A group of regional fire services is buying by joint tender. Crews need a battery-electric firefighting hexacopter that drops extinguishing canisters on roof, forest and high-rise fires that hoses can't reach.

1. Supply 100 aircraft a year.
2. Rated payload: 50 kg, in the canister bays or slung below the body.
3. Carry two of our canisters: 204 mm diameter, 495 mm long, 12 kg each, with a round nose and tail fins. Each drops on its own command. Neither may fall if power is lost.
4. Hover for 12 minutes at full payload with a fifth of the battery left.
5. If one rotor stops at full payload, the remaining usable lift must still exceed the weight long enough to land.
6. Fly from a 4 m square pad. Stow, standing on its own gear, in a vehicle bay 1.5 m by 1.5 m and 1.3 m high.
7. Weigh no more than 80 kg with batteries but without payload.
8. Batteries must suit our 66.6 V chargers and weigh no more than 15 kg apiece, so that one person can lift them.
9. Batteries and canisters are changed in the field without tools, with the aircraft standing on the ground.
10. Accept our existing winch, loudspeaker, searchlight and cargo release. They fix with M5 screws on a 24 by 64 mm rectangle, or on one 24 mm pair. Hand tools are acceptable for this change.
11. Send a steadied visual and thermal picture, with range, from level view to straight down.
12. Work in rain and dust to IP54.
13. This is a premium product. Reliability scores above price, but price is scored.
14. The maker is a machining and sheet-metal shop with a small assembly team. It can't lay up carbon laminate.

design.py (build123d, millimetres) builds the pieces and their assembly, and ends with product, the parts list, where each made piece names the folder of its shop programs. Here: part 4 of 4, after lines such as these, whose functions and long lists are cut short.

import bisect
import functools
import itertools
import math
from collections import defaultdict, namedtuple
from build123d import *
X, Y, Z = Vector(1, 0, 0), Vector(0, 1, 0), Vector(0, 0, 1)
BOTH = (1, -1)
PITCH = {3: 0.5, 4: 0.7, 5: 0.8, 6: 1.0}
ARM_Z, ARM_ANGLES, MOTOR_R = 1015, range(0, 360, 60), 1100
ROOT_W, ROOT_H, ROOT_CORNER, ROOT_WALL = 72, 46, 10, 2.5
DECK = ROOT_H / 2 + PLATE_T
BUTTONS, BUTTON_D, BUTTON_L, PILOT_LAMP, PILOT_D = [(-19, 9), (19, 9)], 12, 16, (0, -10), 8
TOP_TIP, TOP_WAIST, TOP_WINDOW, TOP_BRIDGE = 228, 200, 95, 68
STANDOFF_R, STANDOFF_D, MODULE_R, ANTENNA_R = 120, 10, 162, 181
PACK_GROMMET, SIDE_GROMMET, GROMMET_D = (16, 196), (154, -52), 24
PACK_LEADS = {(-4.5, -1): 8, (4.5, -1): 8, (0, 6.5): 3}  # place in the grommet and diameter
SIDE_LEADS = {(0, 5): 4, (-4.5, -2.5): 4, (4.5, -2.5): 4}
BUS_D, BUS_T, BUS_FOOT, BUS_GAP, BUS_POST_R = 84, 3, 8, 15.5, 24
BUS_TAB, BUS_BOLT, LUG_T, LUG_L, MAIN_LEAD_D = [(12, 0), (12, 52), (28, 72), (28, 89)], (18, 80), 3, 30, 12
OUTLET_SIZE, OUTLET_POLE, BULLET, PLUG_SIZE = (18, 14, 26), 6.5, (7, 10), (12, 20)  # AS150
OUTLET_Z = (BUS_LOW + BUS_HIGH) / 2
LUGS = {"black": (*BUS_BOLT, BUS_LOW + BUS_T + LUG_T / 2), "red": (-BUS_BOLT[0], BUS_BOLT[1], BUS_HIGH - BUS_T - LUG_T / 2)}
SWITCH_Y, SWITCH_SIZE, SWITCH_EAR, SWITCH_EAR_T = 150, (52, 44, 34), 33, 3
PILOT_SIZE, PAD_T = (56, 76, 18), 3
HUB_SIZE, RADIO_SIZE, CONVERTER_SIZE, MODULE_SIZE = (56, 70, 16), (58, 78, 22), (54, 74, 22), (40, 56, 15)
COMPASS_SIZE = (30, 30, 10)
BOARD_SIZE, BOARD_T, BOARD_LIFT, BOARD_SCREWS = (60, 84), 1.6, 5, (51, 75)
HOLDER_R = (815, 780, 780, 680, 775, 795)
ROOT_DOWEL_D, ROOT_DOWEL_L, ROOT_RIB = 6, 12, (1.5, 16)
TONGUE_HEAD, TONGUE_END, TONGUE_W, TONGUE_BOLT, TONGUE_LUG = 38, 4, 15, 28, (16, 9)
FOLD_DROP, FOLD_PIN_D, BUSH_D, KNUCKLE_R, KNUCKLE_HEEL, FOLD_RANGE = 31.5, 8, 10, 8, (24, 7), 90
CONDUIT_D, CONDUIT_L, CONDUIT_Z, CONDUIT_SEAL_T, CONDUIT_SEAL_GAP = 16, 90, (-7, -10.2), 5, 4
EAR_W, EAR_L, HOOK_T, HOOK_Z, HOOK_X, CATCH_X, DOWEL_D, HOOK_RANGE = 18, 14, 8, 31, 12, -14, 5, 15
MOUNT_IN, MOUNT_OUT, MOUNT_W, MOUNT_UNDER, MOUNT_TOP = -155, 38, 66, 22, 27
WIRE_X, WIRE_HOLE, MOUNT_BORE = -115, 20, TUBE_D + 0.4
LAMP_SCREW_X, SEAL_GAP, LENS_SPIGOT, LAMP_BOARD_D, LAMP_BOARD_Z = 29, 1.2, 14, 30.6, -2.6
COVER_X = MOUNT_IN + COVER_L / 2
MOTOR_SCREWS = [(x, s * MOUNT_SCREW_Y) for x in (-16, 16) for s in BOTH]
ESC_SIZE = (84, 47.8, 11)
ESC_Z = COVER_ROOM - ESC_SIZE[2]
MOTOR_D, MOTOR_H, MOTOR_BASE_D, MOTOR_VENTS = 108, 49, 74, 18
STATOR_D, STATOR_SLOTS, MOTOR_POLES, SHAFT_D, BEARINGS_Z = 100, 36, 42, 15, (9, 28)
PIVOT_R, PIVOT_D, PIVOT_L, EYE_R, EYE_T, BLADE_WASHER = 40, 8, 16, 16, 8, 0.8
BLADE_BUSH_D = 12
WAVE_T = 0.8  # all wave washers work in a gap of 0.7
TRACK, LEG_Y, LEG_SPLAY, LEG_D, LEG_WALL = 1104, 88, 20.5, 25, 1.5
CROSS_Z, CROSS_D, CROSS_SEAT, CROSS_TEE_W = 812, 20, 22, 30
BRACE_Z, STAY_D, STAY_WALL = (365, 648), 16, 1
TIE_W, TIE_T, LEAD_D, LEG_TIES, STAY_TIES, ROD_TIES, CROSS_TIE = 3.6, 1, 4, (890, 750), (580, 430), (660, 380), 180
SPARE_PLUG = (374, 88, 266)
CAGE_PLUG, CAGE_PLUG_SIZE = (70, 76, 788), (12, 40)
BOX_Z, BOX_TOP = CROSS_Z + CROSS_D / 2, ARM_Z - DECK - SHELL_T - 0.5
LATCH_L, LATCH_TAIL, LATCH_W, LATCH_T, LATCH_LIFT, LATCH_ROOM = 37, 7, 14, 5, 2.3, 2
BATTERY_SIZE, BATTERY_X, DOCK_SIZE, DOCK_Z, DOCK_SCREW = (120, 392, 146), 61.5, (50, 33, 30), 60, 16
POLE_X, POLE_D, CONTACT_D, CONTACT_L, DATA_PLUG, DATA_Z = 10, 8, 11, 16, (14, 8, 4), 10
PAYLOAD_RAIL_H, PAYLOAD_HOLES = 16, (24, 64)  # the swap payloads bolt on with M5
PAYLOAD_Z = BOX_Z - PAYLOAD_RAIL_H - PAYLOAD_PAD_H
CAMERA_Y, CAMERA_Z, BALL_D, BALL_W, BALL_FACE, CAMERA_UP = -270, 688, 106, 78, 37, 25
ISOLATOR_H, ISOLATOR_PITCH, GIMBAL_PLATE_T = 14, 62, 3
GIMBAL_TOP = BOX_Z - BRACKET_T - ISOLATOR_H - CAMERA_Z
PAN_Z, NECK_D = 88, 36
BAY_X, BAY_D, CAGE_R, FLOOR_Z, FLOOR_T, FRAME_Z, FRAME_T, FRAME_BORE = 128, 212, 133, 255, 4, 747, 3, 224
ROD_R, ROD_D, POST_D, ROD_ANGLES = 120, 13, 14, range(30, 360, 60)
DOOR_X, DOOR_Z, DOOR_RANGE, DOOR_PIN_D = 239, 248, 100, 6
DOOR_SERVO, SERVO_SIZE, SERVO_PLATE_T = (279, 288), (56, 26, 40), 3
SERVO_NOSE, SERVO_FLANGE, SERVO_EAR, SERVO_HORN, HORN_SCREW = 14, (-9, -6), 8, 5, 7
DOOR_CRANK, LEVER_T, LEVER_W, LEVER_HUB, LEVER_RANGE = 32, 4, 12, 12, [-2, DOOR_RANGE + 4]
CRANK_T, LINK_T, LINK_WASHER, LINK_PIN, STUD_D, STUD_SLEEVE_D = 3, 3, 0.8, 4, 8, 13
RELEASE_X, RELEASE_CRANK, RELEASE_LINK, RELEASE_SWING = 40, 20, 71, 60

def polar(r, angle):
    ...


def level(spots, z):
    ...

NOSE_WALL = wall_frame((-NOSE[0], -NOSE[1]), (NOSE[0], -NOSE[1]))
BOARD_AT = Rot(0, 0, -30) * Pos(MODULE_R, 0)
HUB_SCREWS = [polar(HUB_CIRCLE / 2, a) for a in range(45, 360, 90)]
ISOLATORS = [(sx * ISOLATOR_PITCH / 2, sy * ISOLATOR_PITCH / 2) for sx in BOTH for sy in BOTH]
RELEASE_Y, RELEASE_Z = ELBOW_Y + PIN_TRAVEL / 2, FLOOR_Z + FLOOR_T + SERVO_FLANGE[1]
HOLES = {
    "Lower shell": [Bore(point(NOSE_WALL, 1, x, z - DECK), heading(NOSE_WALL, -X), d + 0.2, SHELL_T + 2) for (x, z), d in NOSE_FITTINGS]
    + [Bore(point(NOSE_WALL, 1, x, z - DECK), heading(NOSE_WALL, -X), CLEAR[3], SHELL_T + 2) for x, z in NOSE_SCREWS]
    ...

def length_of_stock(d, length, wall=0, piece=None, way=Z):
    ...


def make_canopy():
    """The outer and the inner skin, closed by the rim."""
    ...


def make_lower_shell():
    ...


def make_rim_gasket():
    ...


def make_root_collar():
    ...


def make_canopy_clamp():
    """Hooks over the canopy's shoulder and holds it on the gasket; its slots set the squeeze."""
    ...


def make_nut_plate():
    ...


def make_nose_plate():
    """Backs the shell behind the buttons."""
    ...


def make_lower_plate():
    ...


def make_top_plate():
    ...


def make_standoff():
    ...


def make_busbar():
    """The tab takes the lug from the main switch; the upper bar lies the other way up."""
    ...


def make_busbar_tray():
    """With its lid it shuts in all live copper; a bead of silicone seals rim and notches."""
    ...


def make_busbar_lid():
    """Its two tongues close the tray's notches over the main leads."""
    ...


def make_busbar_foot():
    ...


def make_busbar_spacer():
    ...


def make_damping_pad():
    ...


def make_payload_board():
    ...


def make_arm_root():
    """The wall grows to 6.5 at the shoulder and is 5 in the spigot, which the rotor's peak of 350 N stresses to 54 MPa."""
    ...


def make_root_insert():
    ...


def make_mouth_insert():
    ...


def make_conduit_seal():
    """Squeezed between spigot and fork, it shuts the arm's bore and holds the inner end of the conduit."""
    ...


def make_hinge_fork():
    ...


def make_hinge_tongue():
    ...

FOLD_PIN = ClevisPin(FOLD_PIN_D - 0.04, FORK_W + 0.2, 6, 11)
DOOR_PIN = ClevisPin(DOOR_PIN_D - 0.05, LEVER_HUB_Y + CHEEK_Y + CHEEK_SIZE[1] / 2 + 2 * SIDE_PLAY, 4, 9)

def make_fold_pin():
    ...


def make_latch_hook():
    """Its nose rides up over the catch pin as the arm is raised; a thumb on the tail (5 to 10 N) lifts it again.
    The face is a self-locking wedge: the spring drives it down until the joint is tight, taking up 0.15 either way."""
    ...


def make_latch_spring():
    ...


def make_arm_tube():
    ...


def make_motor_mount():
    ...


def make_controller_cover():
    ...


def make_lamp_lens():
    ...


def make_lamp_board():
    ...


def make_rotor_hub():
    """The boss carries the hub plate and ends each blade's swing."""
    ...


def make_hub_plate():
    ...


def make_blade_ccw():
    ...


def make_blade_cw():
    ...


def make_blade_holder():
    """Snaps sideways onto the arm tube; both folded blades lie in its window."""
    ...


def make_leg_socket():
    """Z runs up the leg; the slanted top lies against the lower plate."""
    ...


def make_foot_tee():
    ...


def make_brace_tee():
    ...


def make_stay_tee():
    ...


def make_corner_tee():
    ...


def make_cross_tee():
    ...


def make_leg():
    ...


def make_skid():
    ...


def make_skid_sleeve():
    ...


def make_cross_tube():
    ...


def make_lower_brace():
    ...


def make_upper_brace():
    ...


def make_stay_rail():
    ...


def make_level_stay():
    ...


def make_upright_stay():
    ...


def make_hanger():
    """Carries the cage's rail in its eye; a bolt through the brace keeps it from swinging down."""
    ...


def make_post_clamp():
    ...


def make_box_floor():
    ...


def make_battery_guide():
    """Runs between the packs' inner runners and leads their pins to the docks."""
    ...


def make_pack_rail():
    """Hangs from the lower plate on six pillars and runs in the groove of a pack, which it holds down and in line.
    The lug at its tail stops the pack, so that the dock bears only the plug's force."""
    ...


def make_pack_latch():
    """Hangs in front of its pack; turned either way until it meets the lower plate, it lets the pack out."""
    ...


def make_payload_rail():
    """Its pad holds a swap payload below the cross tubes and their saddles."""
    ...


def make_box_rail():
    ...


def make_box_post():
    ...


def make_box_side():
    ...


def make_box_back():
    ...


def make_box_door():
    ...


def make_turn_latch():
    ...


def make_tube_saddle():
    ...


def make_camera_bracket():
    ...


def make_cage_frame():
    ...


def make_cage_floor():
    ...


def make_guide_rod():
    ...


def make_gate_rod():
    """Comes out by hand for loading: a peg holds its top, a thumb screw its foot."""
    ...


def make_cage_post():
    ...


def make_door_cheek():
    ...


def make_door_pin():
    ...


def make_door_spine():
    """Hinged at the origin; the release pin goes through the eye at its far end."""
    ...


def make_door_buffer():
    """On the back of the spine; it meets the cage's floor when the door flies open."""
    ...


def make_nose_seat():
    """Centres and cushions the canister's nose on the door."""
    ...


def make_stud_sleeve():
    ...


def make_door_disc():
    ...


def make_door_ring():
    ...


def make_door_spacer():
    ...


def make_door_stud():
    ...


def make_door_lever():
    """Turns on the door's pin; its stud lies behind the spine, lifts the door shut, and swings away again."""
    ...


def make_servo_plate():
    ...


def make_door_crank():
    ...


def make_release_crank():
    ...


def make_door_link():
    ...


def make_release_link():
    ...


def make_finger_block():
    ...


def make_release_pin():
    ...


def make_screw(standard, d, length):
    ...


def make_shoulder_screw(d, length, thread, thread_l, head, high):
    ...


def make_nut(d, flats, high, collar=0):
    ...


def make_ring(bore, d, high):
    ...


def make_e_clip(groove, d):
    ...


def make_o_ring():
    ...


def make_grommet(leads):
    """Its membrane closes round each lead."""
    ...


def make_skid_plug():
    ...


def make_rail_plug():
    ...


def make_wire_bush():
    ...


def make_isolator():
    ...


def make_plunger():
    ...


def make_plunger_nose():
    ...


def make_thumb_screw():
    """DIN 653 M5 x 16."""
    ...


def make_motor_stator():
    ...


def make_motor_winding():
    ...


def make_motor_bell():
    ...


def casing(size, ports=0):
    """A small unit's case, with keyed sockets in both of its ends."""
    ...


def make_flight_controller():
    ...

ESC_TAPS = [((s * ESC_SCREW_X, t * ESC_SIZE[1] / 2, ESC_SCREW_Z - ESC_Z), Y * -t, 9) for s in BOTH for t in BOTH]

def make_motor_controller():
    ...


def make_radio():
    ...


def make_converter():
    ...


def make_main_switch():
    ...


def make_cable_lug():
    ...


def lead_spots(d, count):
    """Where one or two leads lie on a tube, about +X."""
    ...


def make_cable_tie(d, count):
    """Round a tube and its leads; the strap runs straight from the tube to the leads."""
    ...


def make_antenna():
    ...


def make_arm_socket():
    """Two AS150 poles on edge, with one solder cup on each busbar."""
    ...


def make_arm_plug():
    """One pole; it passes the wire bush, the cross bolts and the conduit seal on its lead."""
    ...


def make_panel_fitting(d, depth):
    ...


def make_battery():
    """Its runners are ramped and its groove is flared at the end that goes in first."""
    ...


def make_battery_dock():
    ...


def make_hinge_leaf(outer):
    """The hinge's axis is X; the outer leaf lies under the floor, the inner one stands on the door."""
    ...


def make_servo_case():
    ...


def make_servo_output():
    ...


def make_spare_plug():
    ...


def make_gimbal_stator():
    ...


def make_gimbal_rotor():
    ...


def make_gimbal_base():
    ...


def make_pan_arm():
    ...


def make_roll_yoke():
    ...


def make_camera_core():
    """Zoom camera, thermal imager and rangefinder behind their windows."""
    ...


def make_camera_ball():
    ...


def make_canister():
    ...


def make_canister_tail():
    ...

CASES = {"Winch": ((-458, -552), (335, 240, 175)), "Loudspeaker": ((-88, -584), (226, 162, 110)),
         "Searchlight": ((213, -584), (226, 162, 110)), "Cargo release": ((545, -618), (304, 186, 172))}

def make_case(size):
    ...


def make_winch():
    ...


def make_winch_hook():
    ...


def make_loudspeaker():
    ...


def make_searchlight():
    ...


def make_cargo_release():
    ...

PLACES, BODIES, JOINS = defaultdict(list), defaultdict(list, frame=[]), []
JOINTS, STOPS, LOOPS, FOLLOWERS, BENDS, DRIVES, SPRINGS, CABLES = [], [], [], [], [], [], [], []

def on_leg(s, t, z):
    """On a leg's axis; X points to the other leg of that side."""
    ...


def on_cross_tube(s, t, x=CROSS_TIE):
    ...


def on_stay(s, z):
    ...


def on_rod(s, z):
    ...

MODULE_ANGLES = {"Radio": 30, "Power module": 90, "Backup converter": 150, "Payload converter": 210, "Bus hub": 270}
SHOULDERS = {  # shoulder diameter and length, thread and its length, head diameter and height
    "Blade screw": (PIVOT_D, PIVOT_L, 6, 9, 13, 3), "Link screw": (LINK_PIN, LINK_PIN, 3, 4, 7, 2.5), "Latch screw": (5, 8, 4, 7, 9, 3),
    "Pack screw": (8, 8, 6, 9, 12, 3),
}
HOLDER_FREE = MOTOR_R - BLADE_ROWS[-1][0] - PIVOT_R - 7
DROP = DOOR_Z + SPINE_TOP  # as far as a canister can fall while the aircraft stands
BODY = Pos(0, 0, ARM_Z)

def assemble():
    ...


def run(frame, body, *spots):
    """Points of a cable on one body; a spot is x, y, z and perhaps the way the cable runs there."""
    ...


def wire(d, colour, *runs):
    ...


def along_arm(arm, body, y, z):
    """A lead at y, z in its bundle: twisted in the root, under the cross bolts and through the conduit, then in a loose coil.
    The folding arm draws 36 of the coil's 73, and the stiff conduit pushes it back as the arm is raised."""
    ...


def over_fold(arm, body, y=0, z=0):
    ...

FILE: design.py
def wire_arm(n, angle):
    arm, body = BODY * Rot(0, 0, angle), f"arm {n}"
    tip, riser, under = arm * Pos(MOTOR_R, 0, 0), MOTOR_R + WIRE_X, MOUNT_TOP + ESC_Z
    wire(CONDUIT_D, "black", over_fold(arm, body))
    for colour, s in (("red", -1), ("black", 1)):
        y, plug = s * 4.5, (BUS_D / 2 + OUTLET_SIZE[0] + PLUG_SIZE[1], 0, OUTLET_Z - s * OUTLET_POLE, X)
        wire(6, colour, run(arm, "frame", plug), along_arm(arm, body, 3 * s, 0),
             run(arm, body, (riser - 24, y, -8, X), (riser + 1, y, 17, Z), (riser + 1, y, under, Z)))
    side, row = math.copysign(1, polar(1, angle)[0]), round(polar(1, angle)[1])
    wire(4, "grey", run(BODY, "frame", (side * PORT_X, row * 24, PORT_Z, X * side), (side * (68 - 10 * abs(row)), row * 48, 25)),
         along_arm(arm, body, 0, -4), run(arm, body, (riser - 28, 0, -4), (riser - 6, 0, 19, Z), (riser - 6, 0, under, Z)))
    wire(2.5, "white", run(tip, body, (WIRE_X + 7, 0, under, -Z), (WIRE_X + 7, 0, 16, -Z), (WIRE_X + 21, 0, 2, X),
                           (MOUNT_OUT + LAMP_BOARD_Z, 0, 0, X)))  # to the socket on the back of the board
    for y in (-5.5, 0, 5.5):
        wire(5, "black", run(tip, body, (COVER_X + ESC_SIZE[0] / 2, y, MOUNT_TOP + 3, X), (-MOTOR_BASE_D / 2, y, MOUNT_TOP + 3, X)))


def wire_body():
    fixed = functools.partial(run, BODY, "frame")
    back, front = SWITCH_Y + SWITCH_SIZE[1] / 2, SWITCH_Y - SWITCH_SIZE[1] / 2
    dock, lid = BOX_Z + DOCK_Z + DOCK_SIZE[2] / 2 - ARM_Z, SWITCH_SIZE[2] - ROOT_H / 2
    for s in BOTH:
        for ((dx, dy), d), colour, t, z in zip(PACK_LEADS.items(), ("red", "black", "white"), (-1, 1, 0), (0, 0, 7)):
            x, y = s * PACK_GROMMET[0] + dx, PACK_GROMMET[1] + dy
            wire(d, colour, fixed((s * BATTERY_X + t * POLE_X, 207 + dy, dock, Z), (x, y, -42, Z), (x, y, -24, Z), (x, back, z, -Y)))
    for colour, (x, y, z) in LUGS.items():
        wire(MAIN_LEAD_D, colour, fixed((x, front, z, -Y), (x, y + LUG_L, z, -Y)))

    def port(piece, size, s, x=0, way=1):
        """A socket in one end of a unit; the lead comes outward, or inward if way is -1."""
        at = BODY * Rot(0, 0, MODULE_ANGLES[piece]) * Pos(MODULE_R + x, 0, DECK + size[2] / 2)
        end = s * (size[1] / 2 + 4)
        return run(at, "frame", (-15 * way, end + s * 16, 6, X * way), (0, end, 0, Y * -s))

    def outlet(x):
        """From the main switch, up round the tail of the top plate."""
        return fixed((x, back - 6, lid, Y + Z), (x, TOP_WAIST - 2, 16, Y), (1.5 * x, TOP_WAIST + 11, 30, Z))

    wire(4, "white", fixed((12, PORT_Y, PORT_Z, Y), (48, 84, 46)), port("Radio", RADIO_SIZE, 1, -12))
    wire(4, "white", fixed((0, PORT_Y, PORT_Z, Y), (34, 108, 46)), port("Power module", MODULE_SIZE, -1, -6))
    wire(4, "white", fixed((-12, PORT_Y, PORT_Z, Y), (-56, 80, 46)), port("Backup converter", MODULE_SIZE, -1, -6))
    wire(4, "white", fixed((-12, -PORT_Y, PORT_Z, -Y), (-40, -90, 46)), port("Bus hub", HUB_SIZE, -1, -18))
    wire(4, "red", outlet(20), fixed((70, 184, 44)), port("Radio", RADIO_SIZE, 1, 12, -1))
    wire(4, "red", outlet(10), port("Power module", MODULE_SIZE, -1, 6, -1))
    wire(4, "red", outlet(-20), fixed((-70, 184, 42)), port("Backup converter", MODULE_SIZE, -1, 6, -1))
    wire(4, "red", outlet(-10), fixed((-44, 176, 48), (-96, 60, 52)), port("Payload converter", CONVERTER_SIZE, -1))
    wire(3, "white", fixed((0, COMPASS_SIZE[1] / 2 - MODULE_R, DECK + HUB_SIZE[2] + 5, Y), (28, -116, 44, X)), port("Bus hub", HUB_SIZE, 1, -18))
    for s in BOTH:
        wire(3, "black", fixed((s * PORT_X, -12, PORT_Z, X * s), (s * 110, -4, 36), (s * (ANTENNA_R - 24), 0, DECK + 5, X * s)))
    board = functools.partial(run, BODY * BOARD_AT * Pos(0, 0, DECK + BOARD_LIFT + BOARD_T), "frame")

    def plug(name):
        return board((*BOARD_PLUGS[name], 14, -Z), (*BOARD_PLUGS[name], 0, -Z))

    def unplug(name):
        return board((*BOARD_PLUGS[name], 0, Z), (*BOARD_PLUGS[name], 10, Z))

    def to_switch(x):
        """Aft between the busbar lid and the top plate."""
        return fixed((x, -130, 18, Y), (x, 116, 18, Y), (x, SWITCH_Y - 10, lid, Y - Z))

    wire(4, "white", fixed((12, -PORT_Y, PORT_Z, -Y), (50, -66, 52), (100, -58, 60)), plug("control"))
    wire(4, "red", unplug("supply"), fixed((84, -88, 60), (-40, -76, 56)), port("Payload converter", CONVERTER_SIZE, 1))
    wire(4, "blue", unplug("video"), fixed((138, -76, 62), (156, -20, 56)), port("Radio", RADIO_SIZE, -1, -12))
    for (x, z), lane in zip(BUTTONS, (-9, 9)):
        wire(3, "black", run(BODY * NOSE_WALL, "frame", (-BUTTON_L, x, z - DECK, -X)), to_switch(lane))
    wire(3, "white", fixed((HUB_SIZE[1] / 2 + 4, -MODULE_R - 18, DECK + HUB_SIZE[2] / 2, X), (50, -194, 34, -Y), (36, -210, 24), (20, -196, 16)),
         to_switch(13))
    wire(3, "black", run(BODY * NOSE_WALL, "frame", (-BUTTON_L, PILOT_LAMP[0], PILOT_LAMP[1] - DECK, -X)),
         fixed((-6, -212, 20, Z), (-34, -210, 39)), port("Bus hub", HUB_SIZE, -1, 18, -1))

    world = functools.partial(run, Location(), "frame")

    def grommet(s, k):
        x, y = list(SIDE_LEADS)[k]
        return fixed(*((s * SIDE_GROMMET[0] + x, SIDE_GROMMET[1] + y, z, -Z) for z in (-16, -34)))

    def down_right(name, k):
        y = BOARD_PLUGS[name][1]
        return unplug(name) + board((34, y, 17, X), (48, y, 0, -Z), (34, y, -19, -X)) + grommet(1, k)

    def down_left(name, k):
        y = 5 - 5 * k
        return unplug(name) + fixed((80, y - 112, 68), (-100, y - 108, 62), (-160, y - 96, 56), (-184, y - 104, 30, -Z), (-170, y - 90, 12)) + grommet(-1, k)

    def tied(place, d, k=0, count=1):
        """A straight stretch under a tie; k: which of its leads."""
        return run(place, "frame", *((*lead_spots(d, count)[k], z, -Z) for z in (12, -12)))

    def down_leg(s, t, k):
        upper, lower = (tied(on_leg(s, t, z), LEG_D, k, 2) for z in LEG_TIES)
        return upper + run(on_leg(s, t, CROSS_Z), "frame", *((29, lead_spots(LEG_D, 2)[k][1], z, -Z) for z in (28, -12))) + lower

    def along_cross_tube(s, t, k):
        return (tied(on_leg(s, t, LEG_TIES[0]), LEG_D, k, 2) + world((s * 222, t * 68, 830)) + tied(on_cross_tube(s, t), CROSS_D)
                + world((s * 136, t * 76, 788, X * -s)))

    top, servo_top = DOOR_SERVO[1] + SERVO_SIZE[0] - SERVO_NOSE, RELEASE_Z + SERVO_SIZE[2]
    starts = {"door 1": down_right("door 1", 2) + world((196, -60, 936)),
              "release 1": down_right("release 1", 1) + world((160, -10, 950), (192, 56, 932)),
              "door 2": down_left("door 2", 1) + world((-172, -14, 948), (-202, 54, 932)),
              "release 2": down_left("release 2", 0) + world((-160, -6, 956), (-192, 56, 932))}
    for n, s in enumerate(BOTH, 1):
        wire(LEAD_D, "black", starts[f"door {n}"], down_leg(s, -s, 0), world((s * 278, -s * 44, 700), (s * 269, -s * 19, BRACE_Z[1], -Z)),
             *(tied(on_stay(s, z), STAY_D) for z in STAY_TIES), world((s * 269, -s * 19, BRACE_Z[0], -Z), (s * 272, -s * 13, top, -Z)))
        wire(LEAD_D, "black", starts[f"release {n}"], along_cross_tube(s, 1, s < 0),
             world((s * (CAGE_PLUG[0] + CAGE_PLUG_SIZE[1]), *CAGE_PLUG[1:], X * -s)))
        wire(LEAD_D, "black", world((s * CAGE_PLUG[0], *CAGE_PLUG[1:], X * -s), (s * 12, 92, FRAME_Z, -Z)),
             *(tied(on_rod(s, z), ROD_D) for z in ROD_TIES), world((s * RELEASE_X, RELEASE_Y, servo_top, -Z)))
    wire(LEAD_D, "black", fixed((21, front + 6, lid, X - Y + Z), (48, 104, 18), (84, 56, 17), (110, -6, 17), (134, -46, 10)), grommet(1, 0),
         world((172, -10, 950), (202, 54, 932)), down_leg(1, 1, 1),
         world((290, 66, 700), (292, 84, 640), (338, 112, 520), (362, 96, 450), (384, 88, 400), (*SPARE_PLUG, -Z)))
    wire(LEAD_D, "black", down_left("camera", 2), world((-196, -60, 936)), along_cross_tube(-1, -1, 0),
         world((-112, -120, 794), (-110, -226, 802), (-70, CAMERA_Y + 6, 786), (-27, CAMERA_Y, CAMERA_Z + PAN_Z + 8, X)))
    (x, y), (_, _, z) = CASES["Winch"]
    wire(3, "yellow", run(Pos(x, y, z), "frame", (-80, 9, 46, -Y), (-80, -20, 46, -Y), (-76, -36, 24, -Z), (-58, -46, 2, X),
                          (-20, -46, 2, X), (24, -6, 2, X + Y), (42, 28, 8)))


PORT_X, PORT_Y, PORT_Z = PILOT_SIZE[0] / 2 + 4, PILOT_SIZE[1] / 2 + 4, DECK + PAD_T + PILOT_SIZE[2] / 2
BOARD_PLUGS = {"supply": (-21, -18), "control": (-23, 7), "camera": (6.5, -37), "video": (10, -29), "door 2": (21, -12.5),
               "release 2": (21, 0), "door 1": (21, 12.5), "release 1": (21, 25)}


# Pieces

ALU, HARD_ALU, LAMINATE, STAINLESS = "aluminium 6061-T6", "aluminium 7075-T6", "phenolic laminate", "stainless steel 303"
BLACK, CARBON, RED, TAN = "black anodised", "#26282b plastic", "#e3261b plastic", "#c9b072 plastic"
MADE = {
    ("ASA", RED): ["Canopy", "Lower shell"],
    ("foam", "#c8221a foam"): ["Rim gasket"],
    ("rubber EPDM", "black rubber"): ["Root collar", "Conduit seal", "Skid sleeve", "Nose seat", "Door buffer", "Stud sleeve"],
    ("foam", "#2c2e2d foam"): ["Blade holder", "Damping pad"],
    ("PA12", "black plastic"): ["Canopy clamp", "Busbar tray", "Busbar lid"],
    ("PC", "clear"): ["Lamp lens"],
    ("acetal (POM)", "black plastic"): ["Busbar foot", "Busbar spacer", "Door spacer"],
    ("copper", "tin"): ["Busbar"],
    ("FR4", "green"): ["Payload board"],
    ("FR4", "white"): ["Lamp board"],
    ("aluminium A356", "#26282b paint"): ["Arm root"],
    ("stainless steel 304", "stainless steel"): ["Latch spring"],
    (STAINLESS, "stainless steel"): ["Door pin", "Release pin"],
    ("alloy steel 42CrMo4", "zinc steel"): ["Fold pin"],
    (LAMINATE, CARBON): ["Box side", "Box door", "Guide rod"],
    (LAMINATE, TAN): ["Door disc", "Door ring"],
    (HARD_ALU, BLACK): ["Hinge fork", "Hinge tongue", "Latch hook", "Rotor hub", "Hub plate", "Door spine", "Arm tube", "Cage post",
                        "Leg", "Skid", "Door lever", "Door stud"],
    (ALU, "anodised aluminium"): ["Turn latch", "Pack latch", "Nut plate", "Nose plate", "Root insert", "Mouth insert", "Standoff"],
    (HARD_ALU, "dark grey anodised"): ["Cage floor"],
    (ALU, BLACK): ["Lower plate", "Top plate", "Motor mount", "Controller cover", "Leg socket", "Foot tee", "Brace tee", "Stay tee",
                   "Corner tee", "Cross tee", "Cross tube", "Lower brace", "Upper brace", "Stay rail", "Level stay", "Upright stay", "Hanger",
                   "Post clamp", "Box floor", "Box rail", "Box post", "Tube saddle", "Camera bracket", "Cage frame", "Door cheek",
                   "Battery guide", "Pack rail", "Payload rail", "Gate rod", "Servo plate", "Door crank", "Release crank", "Door link",
                   "Release link", "Finger block", "Box back"],
}


def thread(at, way, d, length, male=False, pitch=None):
    return {"male": male, "d": d, "pitch": pitch or PITCH[d], "from": Vector(at), "to": Vector(at) + way * length}


def unit(name, finish, grams, material="aluminium 6061-T6", **more):
    return {"bought": name, "finish": finish, "grams": grams, "material": material} | more


def made_pieces():
    pieces = {}
    for (material, finish), names in MADE.items():
        for name in names:
            taps = [thread(*bore[:4]) for bore in HOLES.get(name, []) if bore.kind.startswith("tap")]
            pieces[name] = {"folder": name.lower().replace(" ", "_"), "material": material, "finish": finish} | ({"threads": taps} if taps else {})
    return pieces


def bought_pieces():
    standards = {"Button screw": "ISO7380", "Cap screw": "ISO4762", "Countersunk screw": "ISO10642", "Lock nut": "ISO10511",
                 "Hex nut": "ISO4032"}
    pieces = {name: {"bought": f"{standards[kind]} {size}", "finish": "stainless steel"}
              for name in PLACES for kind, _, size in [name.rpartition(" ")] if kind in standards}
    for name, (d, length, size, reach, *_) in SHOULDERS.items():
        pieces[name] = {"bought": f"low-head shoulder screw {d} x {length}, M{size}, class 12.9, zinc flake", "finish": "zinc steel",
                        "material": "alloy steel 42CrMo4", "threads": [thread((0, 0, -length), -Z, size, reach, True)]}
    for name, size in {"Lamp screw": "TAPPING 2.9x9.5", "Latch dowel": "ISO2338 5x18", "Fold clip": "DIN6799 6", "Door clip": "DIN6799 4",
                       "Root dowel": "ISO2338 6x12", "Gate peg": "ISO4026 M5x20", "Button nut": "ISO4035 M12x0.75", "Lamp nut": "ISO4035 M8x0.75"}.items():
        pieces[name] = {"bought": size, "finish": "stainless steel"}
    for name, size in {"Blade wave washer": "8.4 x 16, 70 N at 0.7, free height 1.8", "Pack wave washer": "8.4 x 14, 70 N at 0.7, free height 1.8",
                       "Latch wave washer": "5.3 x 10, 30 N at 0.7, free height 1.6"}.items():
        pieces[name] = unit(f"wave washer {size}", "stainless steel", 0.3, "stainless spring steel 301", flexible=True)
    servo = "sealed servo 12 V, 6 N m, geared 250:1, with position feedback"
    motor = "brushless outrunner motor 10026, 70 rpm/V, 66.6 V 7500 W, IP55"
    leaf = "carbon folding propeller blade 1000 x 460 with steel bush, one of a balanced pair"
    gimbal = "three-axis gimbal camera with zoom, thermal imager, rangefinder, motors and encoders, 12 V 15 W"
    canister, hinge, winch = "fire extinguishing canister 11 l with tail fins", "butt hinge 30 x 38", "rope winch payload with 25 m of rope"
    dock = "floating anti-spark blind-mate power socket with data contacts, 200 A, 400 A peak"
    plunger = "press-in spring plunger 4 x 5, 3 to 7 N"
    black, silver, spare = "black plastic", "#b9bdc2 paint", {"prop": True}
    return pieces | {
        **{name: unit(leaf, "#565b5b plastic", 130, "carbon fibre") for name in ("Blade CCW", "Blade CW")},
        "Blade bush": unit(leaf, "stainless steel", 4, "stainless steel 420"),
        "Blade washer": unit("nylon thrust washer 8.4 x 16 x 0.8", "white plastic", 0.15, "PA6"),
        "Link washer": {"bought": "NYLON M4"}, "Lamp seal": {"bought": "ORING 37x1.5"},
        "Nylon screw M4x50": unit("insulating nylon socket screw M4 x 50", "white plastic", 0.8, "PA6", threads=[thread((0, 0, 0), -Z, 4, 50, True)]),
        "Board spacer": unit("nylon spacer 6 x 3.2 x 5", "white plastic", 0.1, "PA6"),
        "Latch spacer": unit("nylon spacer 10 x 5.3 x 2.3", black, 0.1, "PA6"),
        "Pack spacer": unit("nylon spacer 12 x 8.2 x 2.3", black, 0.2, "PA6"),
        "Plunger": unit(plunger, "stainless steel", 0.3, STAINLESS), "Plunger nose": unit(plunger, "stainless steel", 0.1, "stainless steel 420"),
        "Thumb screw M5x16": unit("knurled thumb screw DIN 653 M5 x 16 with locking patch", "blackened steel", 12, STAINLESS,
                                  threads=[thread((0, 0, 0), -Z, 5, 16, True)]),
        "Fold bush": unit("plain bronze bush 8 x 10 x 15", "bronze", 3.7, "phosphor bronze"),
        **{f"{tube} tie": unit(f"cable tie 3.6 x {length}", black, 0.6, "PA6", flexible=True)
           for tube, length in {"Leg": 200, "Cross tube": 150, "Upright stay": 140, "Guide rod": 100}.items()},
        "Cable lug": unit("tinned copper cable lug 50 mm2, M6", "tin", 20, "copper"),
        "Servo case": unit(servo, "black paint", 125),
        "Servo output": unit(servo, "aluminium", 10, threads=[thread((s * HORN_SCREW, 0, SERVO_HORN), -Z, 3, SERVO_HORN) for s in BOTH]),
        "Grommet": unit("rubber membrane grommet for a 24 mm hole, three 4 mm leads", "black rubber", 2, "rubber"),
        "Pack grommet": unit("rubber membrane grommet for a 24 mm hole, two 8 mm leads and one 3 mm", "black rubber", 2, "rubber"),
        "Wire bush": unit("rubber cable bush for a 20 mm hole", "black rubber", 1, "rubber"),
        "Rail plug": unit("ribbed end plug for 16 mm tube", "black rubber", 2, "rubber"),
        "Skid plug": unit("domed ribbed end plug for 25 mm tube", "black rubber", 10, "rubber"),
        "Isolator": unit("rubber vibration mount 14 x 14, M3 male and female", "black rubber", 4, "rubber",
                         threads=[thread((0, 0, -ISOLATOR_H), -Z, 3, GIMBAL_PLATE_T, True), thread((0, 0, 0), -Z, 3, 7)]),
        "Motor stator": unit(motor, "dark grey paint", 690, threads=[thread((x, y, 0), Z, 4, 9) for x, y in MOTOR_SCREWS]),
        "Motor winding": unit(motor, "copper", 320, "copper"),
        "Motor bearing": unit(motor, "steel", 30, "stainless steel 420"),
        "Motor bell": unit(motor, BLACK, 470, threads=[thread((x, y, MOTOR_H), -Z, 5, 11) for x, y in HUB_SCREWS]),
        "Motor controller": unit("potted sensorless field-oriented speed controller 66.6 V, 100 A, 150 A peak, with 12 V lamp output", black, 130,
                                 threads=[thread(at, way, 3, depth) for at, way, depth in ESC_TAPS]),
        "Arm socket": unit("AS150 socket pair in a holder, 150 A continuous", "red plastic", 16, "brass C260"),
        "Arm plug": unit("AS150 single-pole plug, 150 A continuous", "red plastic", 7, "PA6"),
        "Main switch": unit("potted solid-state main switch 100 V, 400 A, 800 A peak, with precharge, fuse, CAN current sensor "
                            "and five fused auxiliary outlets", black, 260),
        "Compass": unit("three-axis compass, CAN, 5 V, sealed IP65", black, 15, "ABS"),
        "Flight controller": unit("flight controller with three inertial units, 5 V 5 W, sealed IP65", "#4a4f58 paint", 110),
        "Bus hub": unit("CAN bus hub, 5 V, sealed IP65", black, 60, "ABS"),
        "Radio": unit("data and video radio with fan, Ethernet and its own converter, 66.6 V 10 W, IP55", "black paint", 130),
        "Power module": unit("potted power module 66.6 V to 5 V 5 A, fused", "black paint", 45),
        "Backup converter": unit("potted backup converter 66.6 V to 5 V 5 A, fused", "black paint", 45),
        "Payload converter": unit("potted converter 66.6 V to 12 V 12 A, fused", "black paint", 140),
        "Satellite antenna": unit("satellite antenna and receiver for two-antenna heading, 5 V, sealed IP65", black, 40, "ABS"),
        "Push button": unit("sealed metal push button 12 mm, 24 V 2 A", "stainless steel", 10, STAINLESS,
                            threads=[thread((0, 0, 0), -Z, BUTTON_D, BUTTON_L, True, 0.75)]),
        "Pilot lamp": unit("sealed panel indicator 8 mm, 5 V", "stainless steel", 5, STAINLESS,
                           threads=[thread((0, 0, 0), -Z, PILOT_D, BUTTON_L, True, 0.75)]),
        "Battery": unit("lithium battery pack 18S, 66.6 V 40 Ah, with protection board, thermistor and CAN", "dark grey plastic", 13000, "PC"),
        "Dock contact": unit(dock, "brass", 6, "brass C260"),
        "Battery dock": unit(dock, black, 78, "PA6-GF30", threads=[thread((s * DOCK_SCREW, 0, 0), -Y, 4, 10) for s in BOTH]),
        "Floor leaf": unit(hinge, "stainless steel", 11, STAINLESS), "Door leaf": unit(hinge, "black paint", 10, STAINLESS),
        "Spare plug": unit("sealed keyed payload plug, 4 poles, 100 V 10 A", black, 8, "PA6"),
        "Cage plug": unit("sealed keyed in-line plug and socket, 3 poles, 5 A", black, 10, "PA6"),
        "Gimbal base": unit(gimbal, "#55595e paint", 130, threads=[thread(at, -Z, 3, GIMBAL_PLATE_T) for at in level(ISOLATORS, GIMBAL_TOP)]),
        "Pan arm": unit(gimbal, silver, 80), "Roll yoke": unit(gimbal, silver, 80),
        "Camera ball": unit(gimbal, silver, 150), "Camera core": unit(gimbal, "#15181d plastic", 380, "glass"),
        "Gimbal stator": unit(gimbal, "copper", 25), "Gimbal rotor": unit(gimbal, "steel", 18),
        "Canister": unit(canister, RED, 11700, "HDPE"), "Canister tail": unit(canister, black, 300, "HDPE"),
        "Winch case": unit("hard case 335 x 240 x 175", black, 1900, "PP", **spare),
        "Small case": unit("hard case 226 x 162 x 110", black, 700, "PP", **spare),
        "Release case": unit("hard case 304 x 186 x 172", black, 1500, "PP", **spare),
        "Winch": unit(winch, "black paint", 1900, **spare), "Winch rope": unit(winch, "#dcc545 plastic", 150, "PA6", **spare),
        "Winch hook": unit("self-releasing winch hook", "black paint", 300, **spare),
        "Loudspeaker": unit("horn loudspeaker payload", black, 550, "ABS", **spare),
        "Searchlight": unit("four-lens searchlight payload", "black paint", 750, **spare),
        "Cargo release": unit("cargo release payload", "black paint", 1100, **spare),
    }


def copies(piece, shape):
    return [place * shape for place in PLACES[piece]]


def for_arms(joint, value):
    return {joint.format(n): value for n in range(1, len(ARM_ANGLES) + 1)}


def for_bays(joint, value):
    return {joint.format(n): value for n in (1, 2)}


if __name__ == "__main__":
    order = assemble()
    for number, arm_angle in enumerate(ARM_ANGLES, 1):
        wire_arm(number, arm_angle)
    wire_body()

    assembly = Compound(children=[
        *copies("Lower plate", make_lower_plate()),  # Lower plate
        *copies("Grommet", make_grommet(SIDE_LEADS)),  # Grommet
        *copies("Pack grommet", make_grommet(PACK_LEADS)),  # Pack grommet
        *copies("Lower shell", make_lower_shell()),  # Lower shell
        *copies("Button screw M3x5", make_screw("ISO7380", 3, 5)),  # Button screw M3x5
        *copies("Nut plate", make_nut_plate()),  # Nut plate
        *copies("Nose plate", make_nose_plate()),  # Nose plate
        *copies("Push button", make_panel_fitting(BUTTON_D, BUTTON_L)),  # Push button
        *copies("Button nut", make_nut(BUTTON_D, 18, 6)),  # Button nut
        *copies("Pilot lamp", make_panel_fitting(PILOT_D, BUTTON_L)),  # Pilot lamp
        *copies("Lamp nut", make_nut(PILOT_D, 13, 4)),  # Lamp nut
        *copies("Box rail", make_box_rail()),  # Box rail
        *copies("Button screw M4x12", make_screw("ISO7380", 4, 12)),  # Button screw M4x12
        *copies("Leg socket", make_leg_socket()),  # Leg socket
        *copies("Button screw M5x12", make_screw("ISO7380", 5, 12)),  # Button screw M5x12
        *copies("Standoff", make_standoff()),  # Standoff
        *copies("Button screw M4x10", make_screw("ISO7380", 4, 10)),  # Button screw M4x10
        *copies("Busbar tray", make_busbar_tray()),  # Busbar tray
        *copies("Busbar foot", make_busbar_foot()),  # Busbar foot
        *copies("Busbar", make_busbar()),  # Busbar
        *copies("Arm socket", make_arm_socket()),  # Arm socket
        *copies("Busbar spacer", make_busbar_spacer()),  # Busbar spacer
        *copies("Cable lug", make_cable_lug()),  # Cable lug
        *copies("Button screw M6x12", make_screw("ISO7380", 6, 12)),  # Button screw M6x12
        *copies("Hex nut M6", make_nut(6, 10, 5.2)),  # Hex nut M6
        *copies("Busbar lid", make_busbar_lid()),  # Busbar lid
        *copies("Nylon screw M4x50", make_screw("ISO4762", 4, 50)),  # Nylon screw M4x50
        *copies("Lock nut M4", make_nut(4, 7, 3.2, 1.8)),  # Lock nut M4
        *copies("Arm plug", make_arm_plug()),  # Arm plug
        *copies("Main switch", make_main_switch()),  # Main switch
        *copies("Button screw M3x6", make_screw("ISO7380", 3, 6)),  # Button screw M3x6
        *copies("Arm root", make_arm_root()),  # Arm root
        *copies("Root insert", make_root_insert()),  # Root insert
        *copies("Mouth insert", make_mouth_insert()),  # Mouth insert
        *copies("Root dowel", length_of_stock(ROOT_DOWEL_D, ROOT_DOWEL_L)),  # Root dowel
        *copies("Conduit seal", make_conduit_seal()),  # Conduit seal
        *copies("Root collar", make_root_collar()),  # Root collar
        *copies("Hinge fork", make_hinge_fork()),  # Hinge fork
        *copies("Cap screw M4x50", make_screw("ISO4762", 4, 50)),  # Cap screw M4x50
        *copies("Latch dowel", length_of_stock(DOWEL_D, EAR_W)),  # Latch dowel
        *copies("Button screw M5x16", make_screw("ISO7380", 5, 16)),  # Button screw M5x16
        *copies("Top plate", make_top_plate()),  # Top plate
        *copies("Cap screw M5x16", make_screw("ISO4762", 5, 16)),  # Cap screw M5x16
        *copies("Damping pad", make_damping_pad()),  # Damping pad
        *copies("Flight controller", make_flight_controller()),  # Flight controller
        *copies("Radio", make_radio()),  # Radio
        *copies("Power module", casing(MODULE_SIZE, 2)),  # Power module
        *copies("Backup converter", casing(MODULE_SIZE, 2)),  # Backup converter
        *copies("Bus hub", casing(HUB_SIZE, 4)),  # Bus hub
        *copies("Payload converter", make_converter()),  # Payload converter
        *copies("Compass", casing(COMPASS_SIZE)),  # Compass
        *copies("Satellite antenna", make_antenna()),  # Satellite antenna
        *copies("Board spacer", make_ring(3.2, 6, BOARD_LIFT)),  # Board spacer
        *copies("Payload board", make_payload_board()),  # Payload board
        *copies("Button screw M3x10", make_screw("ISO7380", 3, 10)),  # Button screw M3x10
        *copies("Pack rail", make_pack_rail()),  # Pack rail
        *copies("Box floor", make_box_floor()),  # Box floor
        *copies("Battery guide", make_battery_guide()),  # Battery guide
        *copies("Button screw M3x8", make_screw("ISO7380", 3, 8)),  # Button screw M3x8
        *copies("Box post", make_box_post()),  # Box post
        *copies("Box side", make_box_side()),  # Box side
        *copies("Box back", make_box_back()),  # Box back
        *copies("Battery dock", make_battery_dock()),  # Battery dock
        *copies("Dock contact", make_ring(POLE_D + 0.04, CONTACT_D, CONTACT_L)),  # Dock contact
        *copies("Payload rail", make_payload_rail()),  # Payload rail
        *copies("Cap screw M5x30", make_screw("ISO4762", 5, 30)),  # Cap screw M5x30
        *copies("Cross tube", make_cross_tube()),  # Cross tube
        *copies("Cross tee", make_cross_tee()),  # Cross tee
        *copies("Tube saddle", make_tube_saddle()),  # Tube saddle
        *copies("Cap screw M4x35", make_screw("ISO4762", 4, 35)),  # Cap screw M4x35
        *copies("Cage post", make_cage_post()),  # Cage post
        *copies("Post clamp", make_post_clamp()),  # Post clamp
        *copies("Servo plate", make_servo_plate()),  # Servo plate
        *copies("Cap screw M4x16", make_screw("ISO4762", 4, 16)),  # Cap screw M4x16
        *copies("Cap screw M4x12", make_screw("ISO4762", 4, 12)),  # Cap screw M4x12
        *copies("Stay rail", make_stay_rail()),  # Stay rail
        *copies("Cap screw M4x20", make_screw("ISO4762", 4, 20)),  # Cap screw M4x20
        *copies("Hanger", make_hanger()),  # Hanger
        *copies("Upright stay", make_upright_stay()),  # Upright stay
        *copies("Stay tee", make_stay_tee()),  # Stay tee
        *copies("Level stay", make_level_stay()),  # Level stay

        *copies("Corner tee", make_corner_tee()),  # Corner tee
        *copies("Lower brace", make_lower_brace()),  # Lower brace
        *copies("Upper brace", make_upper_brace()),  # Upper brace
        *copies("Cap screw M4x14", make_screw("ISO4762", 4, 14)),  # Cap screw M4x14
        *copies("Rail plug", make_rail_plug()),  # Rail plug
        *copies("Cap screw M4x30", make_screw("ISO4762", 4, 30)),  # Cap screw M4x30
        *copies("Brace tee", make_brace_tee()),  # Brace tee
        *copies("Leg", make_leg()),  # Leg
        *copies("Foot tee", make_foot_tee()),  # Foot tee
        *copies("Skid", make_skid()),  # Skid
        *copies("Skid sleeve", make_skid_sleeve()),  # Skid sleeve
        *copies("Skid plug", make_skid_plug()),  # Skid plug
        *copies("Button screw M4x40", make_screw("ISO7380", 4, 40)),  # Button screw M4x40
        *copies("Cage floor", make_cage_floor()),  # Cage floor
        *copies("Finger block", make_finger_block()),  # Finger block
        *copies("Servo case", make_servo_case()),  # Servo case
        *copies("Servo output", make_servo_output()),  # Servo output
        *copies("Release crank", make_release_crank()),  # Release crank
        *copies("Guide rod", make_guide_rod()),  # Guide rod
        *copies("Cage frame", make_cage_frame()),  # Cage frame
        *copies("Countersunk screw M5x16", make_screw("ISO10642", 5, 16)),  # Countersunk screw M5x16
        *copies("Door cheek", make_door_cheek()),  # Door cheek
        *copies("Canister", make_canister()),  # Canister
        *copies("Canister tail", make_canister_tail()),  # Canister tail
        *copies("Door spine", make_door_spine()),  # Door spine
        *copies("Door buffer", make_door_buffer()),  # Door buffer
        *copies("Nose seat", make_nose_seat()),  # Nose seat
        *copies("Door disc", make_door_disc()),  # Door disc
        *copies("Door spacer", make_door_spacer()),  # Door spacer
        *copies("Door ring", make_door_ring()),  # Door ring
        *copies("Button screw M4x30", make_screw("ISO7380", 4, 30)),  # Button screw M4x30
        *copies("Door lever", make_door_lever()),  # Door lever
        *copies("Door stud", make_door_stud()),  # Door stud
        *copies("Stud sleeve", make_stud_sleeve()),  # Stud sleeve
        *copies("Countersunk screw M4x12", make_screw("ISO10642", 4, 12)),  # Countersunk screw M4x12
        *copies("Door pin", make_door_pin()),  # Door pin
        *copies("Door clip", make_e_clip(DOOR_PIN.groove, 9)),  # Door clip
        *copies("Door crank", make_door_crank()),  # Door crank
        *copies("Link washer", make_ring(4.3, 9, LINK_WASHER)),  # Link washer
        *copies("Door link", make_door_link()),  # Door link
        *copies("Link screw", make_shoulder_screw(*SHOULDERS["Link screw"])),  # Link screw
        *copies("Release pin", make_release_pin()),  # Release pin
        *copies("Release link", make_release_link()),  # Release link
        *copies("Isolator", make_isolator()),  # Isolator
        *copies("Camera bracket", make_camera_bracket()),  # Camera bracket
        *copies("Countersunk screw M3x8", make_screw("ISO10642", 3, 8)),  # Countersunk screw M3x8
        *copies("Gimbal base", make_gimbal_base()),  # Gimbal base
        *copies("Pan arm", make_pan_arm()),  # Pan arm
        *copies("Roll yoke", make_roll_yoke()),  # Roll yoke
        *copies("Camera ball", make_camera_ball()),  # Camera ball
        *copies("Camera core", make_camera_core()),  # Camera core
        *copies("Gimbal stator", make_gimbal_stator()),  # Gimbal stator
        *copies("Gimbal rotor", make_gimbal_rotor()),  # Gimbal rotor
        *copies("Leg tie", make_cable_tie(LEG_D, 2)),  # Leg tie
        *copies("Cross tube tie", make_cable_tie(CROSS_D, 1)),  # Cross tube tie
        *copies("Upright stay tie", make_cable_tie(STAY_D, 1)),  # Upright stay tie
        *copies("Guide rod tie", make_cable_tie(ROD_D, 1)),  # Guide rod tie
        *copies("Cage plug", length_of_stock(*CAGE_PLUG_SIZE)),  # Cage plug
        *copies("Spare plug", make_spare_plug()),  # Spare plug
        *copies("Arm tube", make_arm_tube()),  # Arm tube
        *copies("Hinge tongue", make_hinge_tongue()),  # Hinge tongue
        *copies("Fold bush", make_ring(FOLD_PIN_D + 0.02, BUSH_D + 0.04, TONGUE_W)),  # Fold bush
        *copies("Motor mount", make_motor_mount()),  # Motor mount
        *copies("Wire bush", make_wire_bush()),  # Wire bush
        *copies("Lamp lens", make_lamp_lens()),  # Lamp lens
        *copies("Lamp board", make_lamp_board()),  # Lamp board
        *copies("Lamp seal", make_o_ring()),  # Lamp seal
        *copies("Lamp screw", make_screw("TAPPING", 2.9, 9.5)),  # Lamp screw
        *copies("Controller cover", make_controller_cover()),  # Controller cover
        *copies("Motor controller", make_motor_controller()),  # Motor controller
        *copies("Button screw M3x16", make_screw("ISO7380", 3, 16)),  # Button screw M3x16
        *copies("Cap screw M3x12", make_screw("ISO4762", 3, 12)),  # Cap screw M3x12
        *copies("Motor stator", make_motor_stator()),  # Motor stator
        *copies("Motor bell", make_motor_bell()),  # Motor bell
        *copies("Motor winding", make_motor_winding()),  # Motor winding
        *copies("Motor bearing", make_ring(SHAFT_D, 32, 9)),  # Motor bearing
        *copies("Fold pin", make_fold_pin()),  # Fold pin
        *copies("Fold clip", make_e_clip(FOLD_PIN.groove, 12)),  # Fold clip
        *copies("Latch spring", make_latch_spring()),  # Latch spring
        *copies("Latch hook", make_latch_hook()),  # Latch hook
        *copies("Canopy", make_canopy()),  # Canopy
        *copies("Rim gasket", make_rim_gasket()),  # Rim gasket
        *copies("Canopy clamp", make_canopy_clamp()),  # Canopy clamp
        *copies("Rotor hub", make_rotor_hub()),  # Rotor hub
        *copies("Blade washer", make_ring(8.4, 16, BLADE_WASHER)),  # Blade washer
        *copies("Blade CCW", make_blade_ccw()),  # Blade CCW
        *copies("Blade bush", make_ring(PIVOT_D + 0.05, BLADE_BUSH_D, EYE_T)),  # Blade bush
        *copies("Blade wave washer", make_ring(8.4, 16, WAVE_T)),  # Blade wave washer
        *copies("Hub plate", make_hub_plate()),  # Hub plate
        *copies("Button screw M5x35", make_screw("ISO7380", 5, 35)),  # Button screw M5x35
        *copies("Blade screw", make_shoulder_screw(*SHOULDERS["Blade screw"])),  # Blade screw
        *copies("Blade holder", make_blade_holder()),  # Blade holder
        *copies("Blade CW", make_blade_cw()),  # Blade CW
        *copies("Battery", make_battery()),  # Battery
        *copies("Pack spacer", make_ring(8.2, 12, LATCH_LIFT)),  # Pack spacer
        *copies("Pack latch", make_pack_latch()),  # Pack latch
        *copies("Plunger", make_plunger()),  # Plunger
        *copies("Plunger nose", make_plunger_nose()),  # Plunger nose
        *copies("Pack wave washer", make_ring(8.4, 14, WAVE_T)),  # Pack wave washer
        *copies("Pack screw", make_shoulder_screw(*SHOULDERS["Pack screw"])),  # Pack screw
        *copies("Box door", make_box_door()),  # Box door
        *copies("Floor leaf", make_hinge_leaf(True)),  # Floor leaf
        *copies("Door leaf", make_hinge_leaf(False)),  # Door leaf
        *copies("Lock nut M3", make_nut(3, 5.5, 2.4, 1.6)),  # Lock nut M3
        *copies("Latch spacer", make_ring(5.3, 10, LATCH_LIFT)),  # Latch spacer
        *copies("Turn latch", make_turn_latch()),  # Turn latch
        *copies("Latch wave washer", make_ring(5.3, 10, WAVE_T)),  # Latch wave washer
        *copies("Latch screw", make_shoulder_screw(*SHOULDERS["Latch screw"])),  # Latch screw
        *copies("Gate rod", make_gate_rod()),  # Gate rod
        *copies("Gate peg", length_of_stock(5, 20, way=-Z)),  # Gate peg
        *copies("Thumb screw M5x16", make_thumb_screw()),  # Thumb screw M5x16
        *copies("Winch case", make_case(CASES["Winch"][1])),  # Winch case
        *copies("Winch", make_winch()),  # Winch
        *copies("Winch rope", make_ring(30, 56, 88)),  # Winch rope
        *copies("Winch hook", make_winch_hook()),  # Winch hook
        *copies("Small case", make_case(CASES["Loudspeaker"][1])),  # Small case
        *copies("Loudspeaker", make_loudspeaker()),  # Loudspeaker
        *copies("Searchlight", make_searchlight()),  # Searchlight
        *copies("Release case", make_case(CASES["Cargo release"][1])),  # Release case
        *copies("Cargo release", make_cargo_release()),  # Cargo release
    ])

    product = {
        "name": "Firefighting hexacopter",
        "yearly": 100,
        "pieces": made_pieces() | bought_pieces(),
        "bodies": BODIES,
        "joins": JOINS,
        "joints": JOINTS,
        "stops": STOPS,
        "loops": LOOPS,
        "followers": FOLLOWERS,
        "bends": BENDS,
        "springs": SPRINGS,
        # The dowel holes are drilled and reamed through plates, roots and inserts while these are screwed together; they stay a numbered set.
        "tolerances": {"together": [["Arm root", piece] for piece in ("Lower plate", "Top plate", "Root insert", "Mouth insert")]},
        # At 120 kg a rotor hovers at 2630 rpm and 9.3 N m, 78% of its rating; at 3500 rpm and 16.5 N m it lifts 348 N, 1.8 times its share.
        "drives": DRIVES,
        "tools": [{"on": "Payload rail-1", "at": [0, 0, PAYLOAD_Z], "payload_kg": 50}],
        "balances": True,
        # 66.6 V, 275 A in hover at full load, 635 A peak: two 18S 40 Ah packs, docks, 8 mm leads, main switch, 12 mm leads, busbars.
        #   Each lift motor: two AS150 plugs, twisted 8 AWG pair, its controller (46 A, 106 A for seconds), three phase leads (68 A, 121 A).
        #   Motor and controller come soldered together and are changed as a set; there is no brake or encoder.
        #   Each controller limits its current, takes its command on the grey cable, and feeds its tip lamp (12 V, 0.1 A).
        #   The nose buttons (power, motor stop) work the main switch; motor stop cuts the busbars and the payload outlets.
        # 66.6 V from the switch's five auxiliary outlets, each fused at its source and tapped ahead of the main fuse, on two-core leads:
        #   radio, power module and backup converter (2 A each), payload converter (5 A), spare plug (7.5 A, with a CAN pair).
        # 5 V, 5 A, twice: power module and backup converter to the flight controller, which feeds both satellite antennas and the bus hub.
        #   The hub feeds the pilot lamp and the compass, and reads the switch's current sensor and, through the switch, both packs (CAN).
        # 12 V, 12 A: payload converter to the payload board (fuse 10 A). The board feeds the camera (fuse 2 A; its three motors and encoders
        #   are wired inside it), and through its release-enable switch the two door servos and the two release servos (2 A each at stall,
        #   fuse 2.5 A each), each on a three-core lead with its command. The camera's Ethernet goes on to the radio by the blue cable.
        "cables": CABLES,
        "order": order,
        "beside": [f"{name}-{n + 1}" for name, piece in bought_pieces().items() if "prop" in piece for n in range(len(PLACES[name]))],
        "carries": [{"on": ["Door disc-1", "Door disc-2"], "newtons": 490}],
        # The mass is an estimate: 70 kg of aircraft with its batteries, two canisters of 12 kg, 10 kg of swap payloads and cases.
        # The body is a drained rain cover; IP54 rests on sealed units, the closed busbar tray and the varnished payload board
        "spec": {"grams": 104000, "volts": 66.6, "ip": 54,
                 "loads": [{"on": "Motor stator-1", "newtons": 350, "way": [0, 0, 1]},
                           {"on": "Payload rail-1", "newtons": 490, "way": [0, 0, -1], "at": [0, PAYLOAD_HOLES[1] / 2, PAYLOAD_Z]}]},
        "show": [
            {"move": for_arms("latch {}", HOOK_RANGE), "seconds": 0.1},
            {"move": for_arms("fold {}", FOLD_RANGE), "seconds": 0.8},
            {"move": for_arms("fold {}", 0), "seconds": 0.8},
            {"move": for_arms("latch {}", 0) | {f"holder {n}": r - HOLDER_FREE for n, r in enumerate(HOLDER_R, 1)}, "seconds": 0.5},
            {"move": for_arms("blade {}a", 90) | for_arms("blade {}b", 90) | for_bays("door servo {}", LEVER_RANGE[1]), "seconds": 0.7},
            {"light": True, "seconds": 0.1},
            {"move": for_arms("rotor {}", 720) | {"camera pan": 60, "camera roll": 15, "camera tilt": -45}, "seconds": 0.9, "steady": True},
            {"move": for_arms("rotor {}", 1440) | {"camera pan": 0, "camera roll": 0, "camera tilt": -110}
             | for_bays("release {}", RELEASE_SWING), "seconds": 0.9, "steady": True},
            {"move": for_arms("rotor {}", 2160) | for_bays("door {}", DOOR_RANGE), "seconds": 0.9, "steady": True},
            {"move": for_arms("rotor {}", 2880) | for_bays("drop {}", DROP), "seconds": 0.9, "steady": True},
        ],
    }
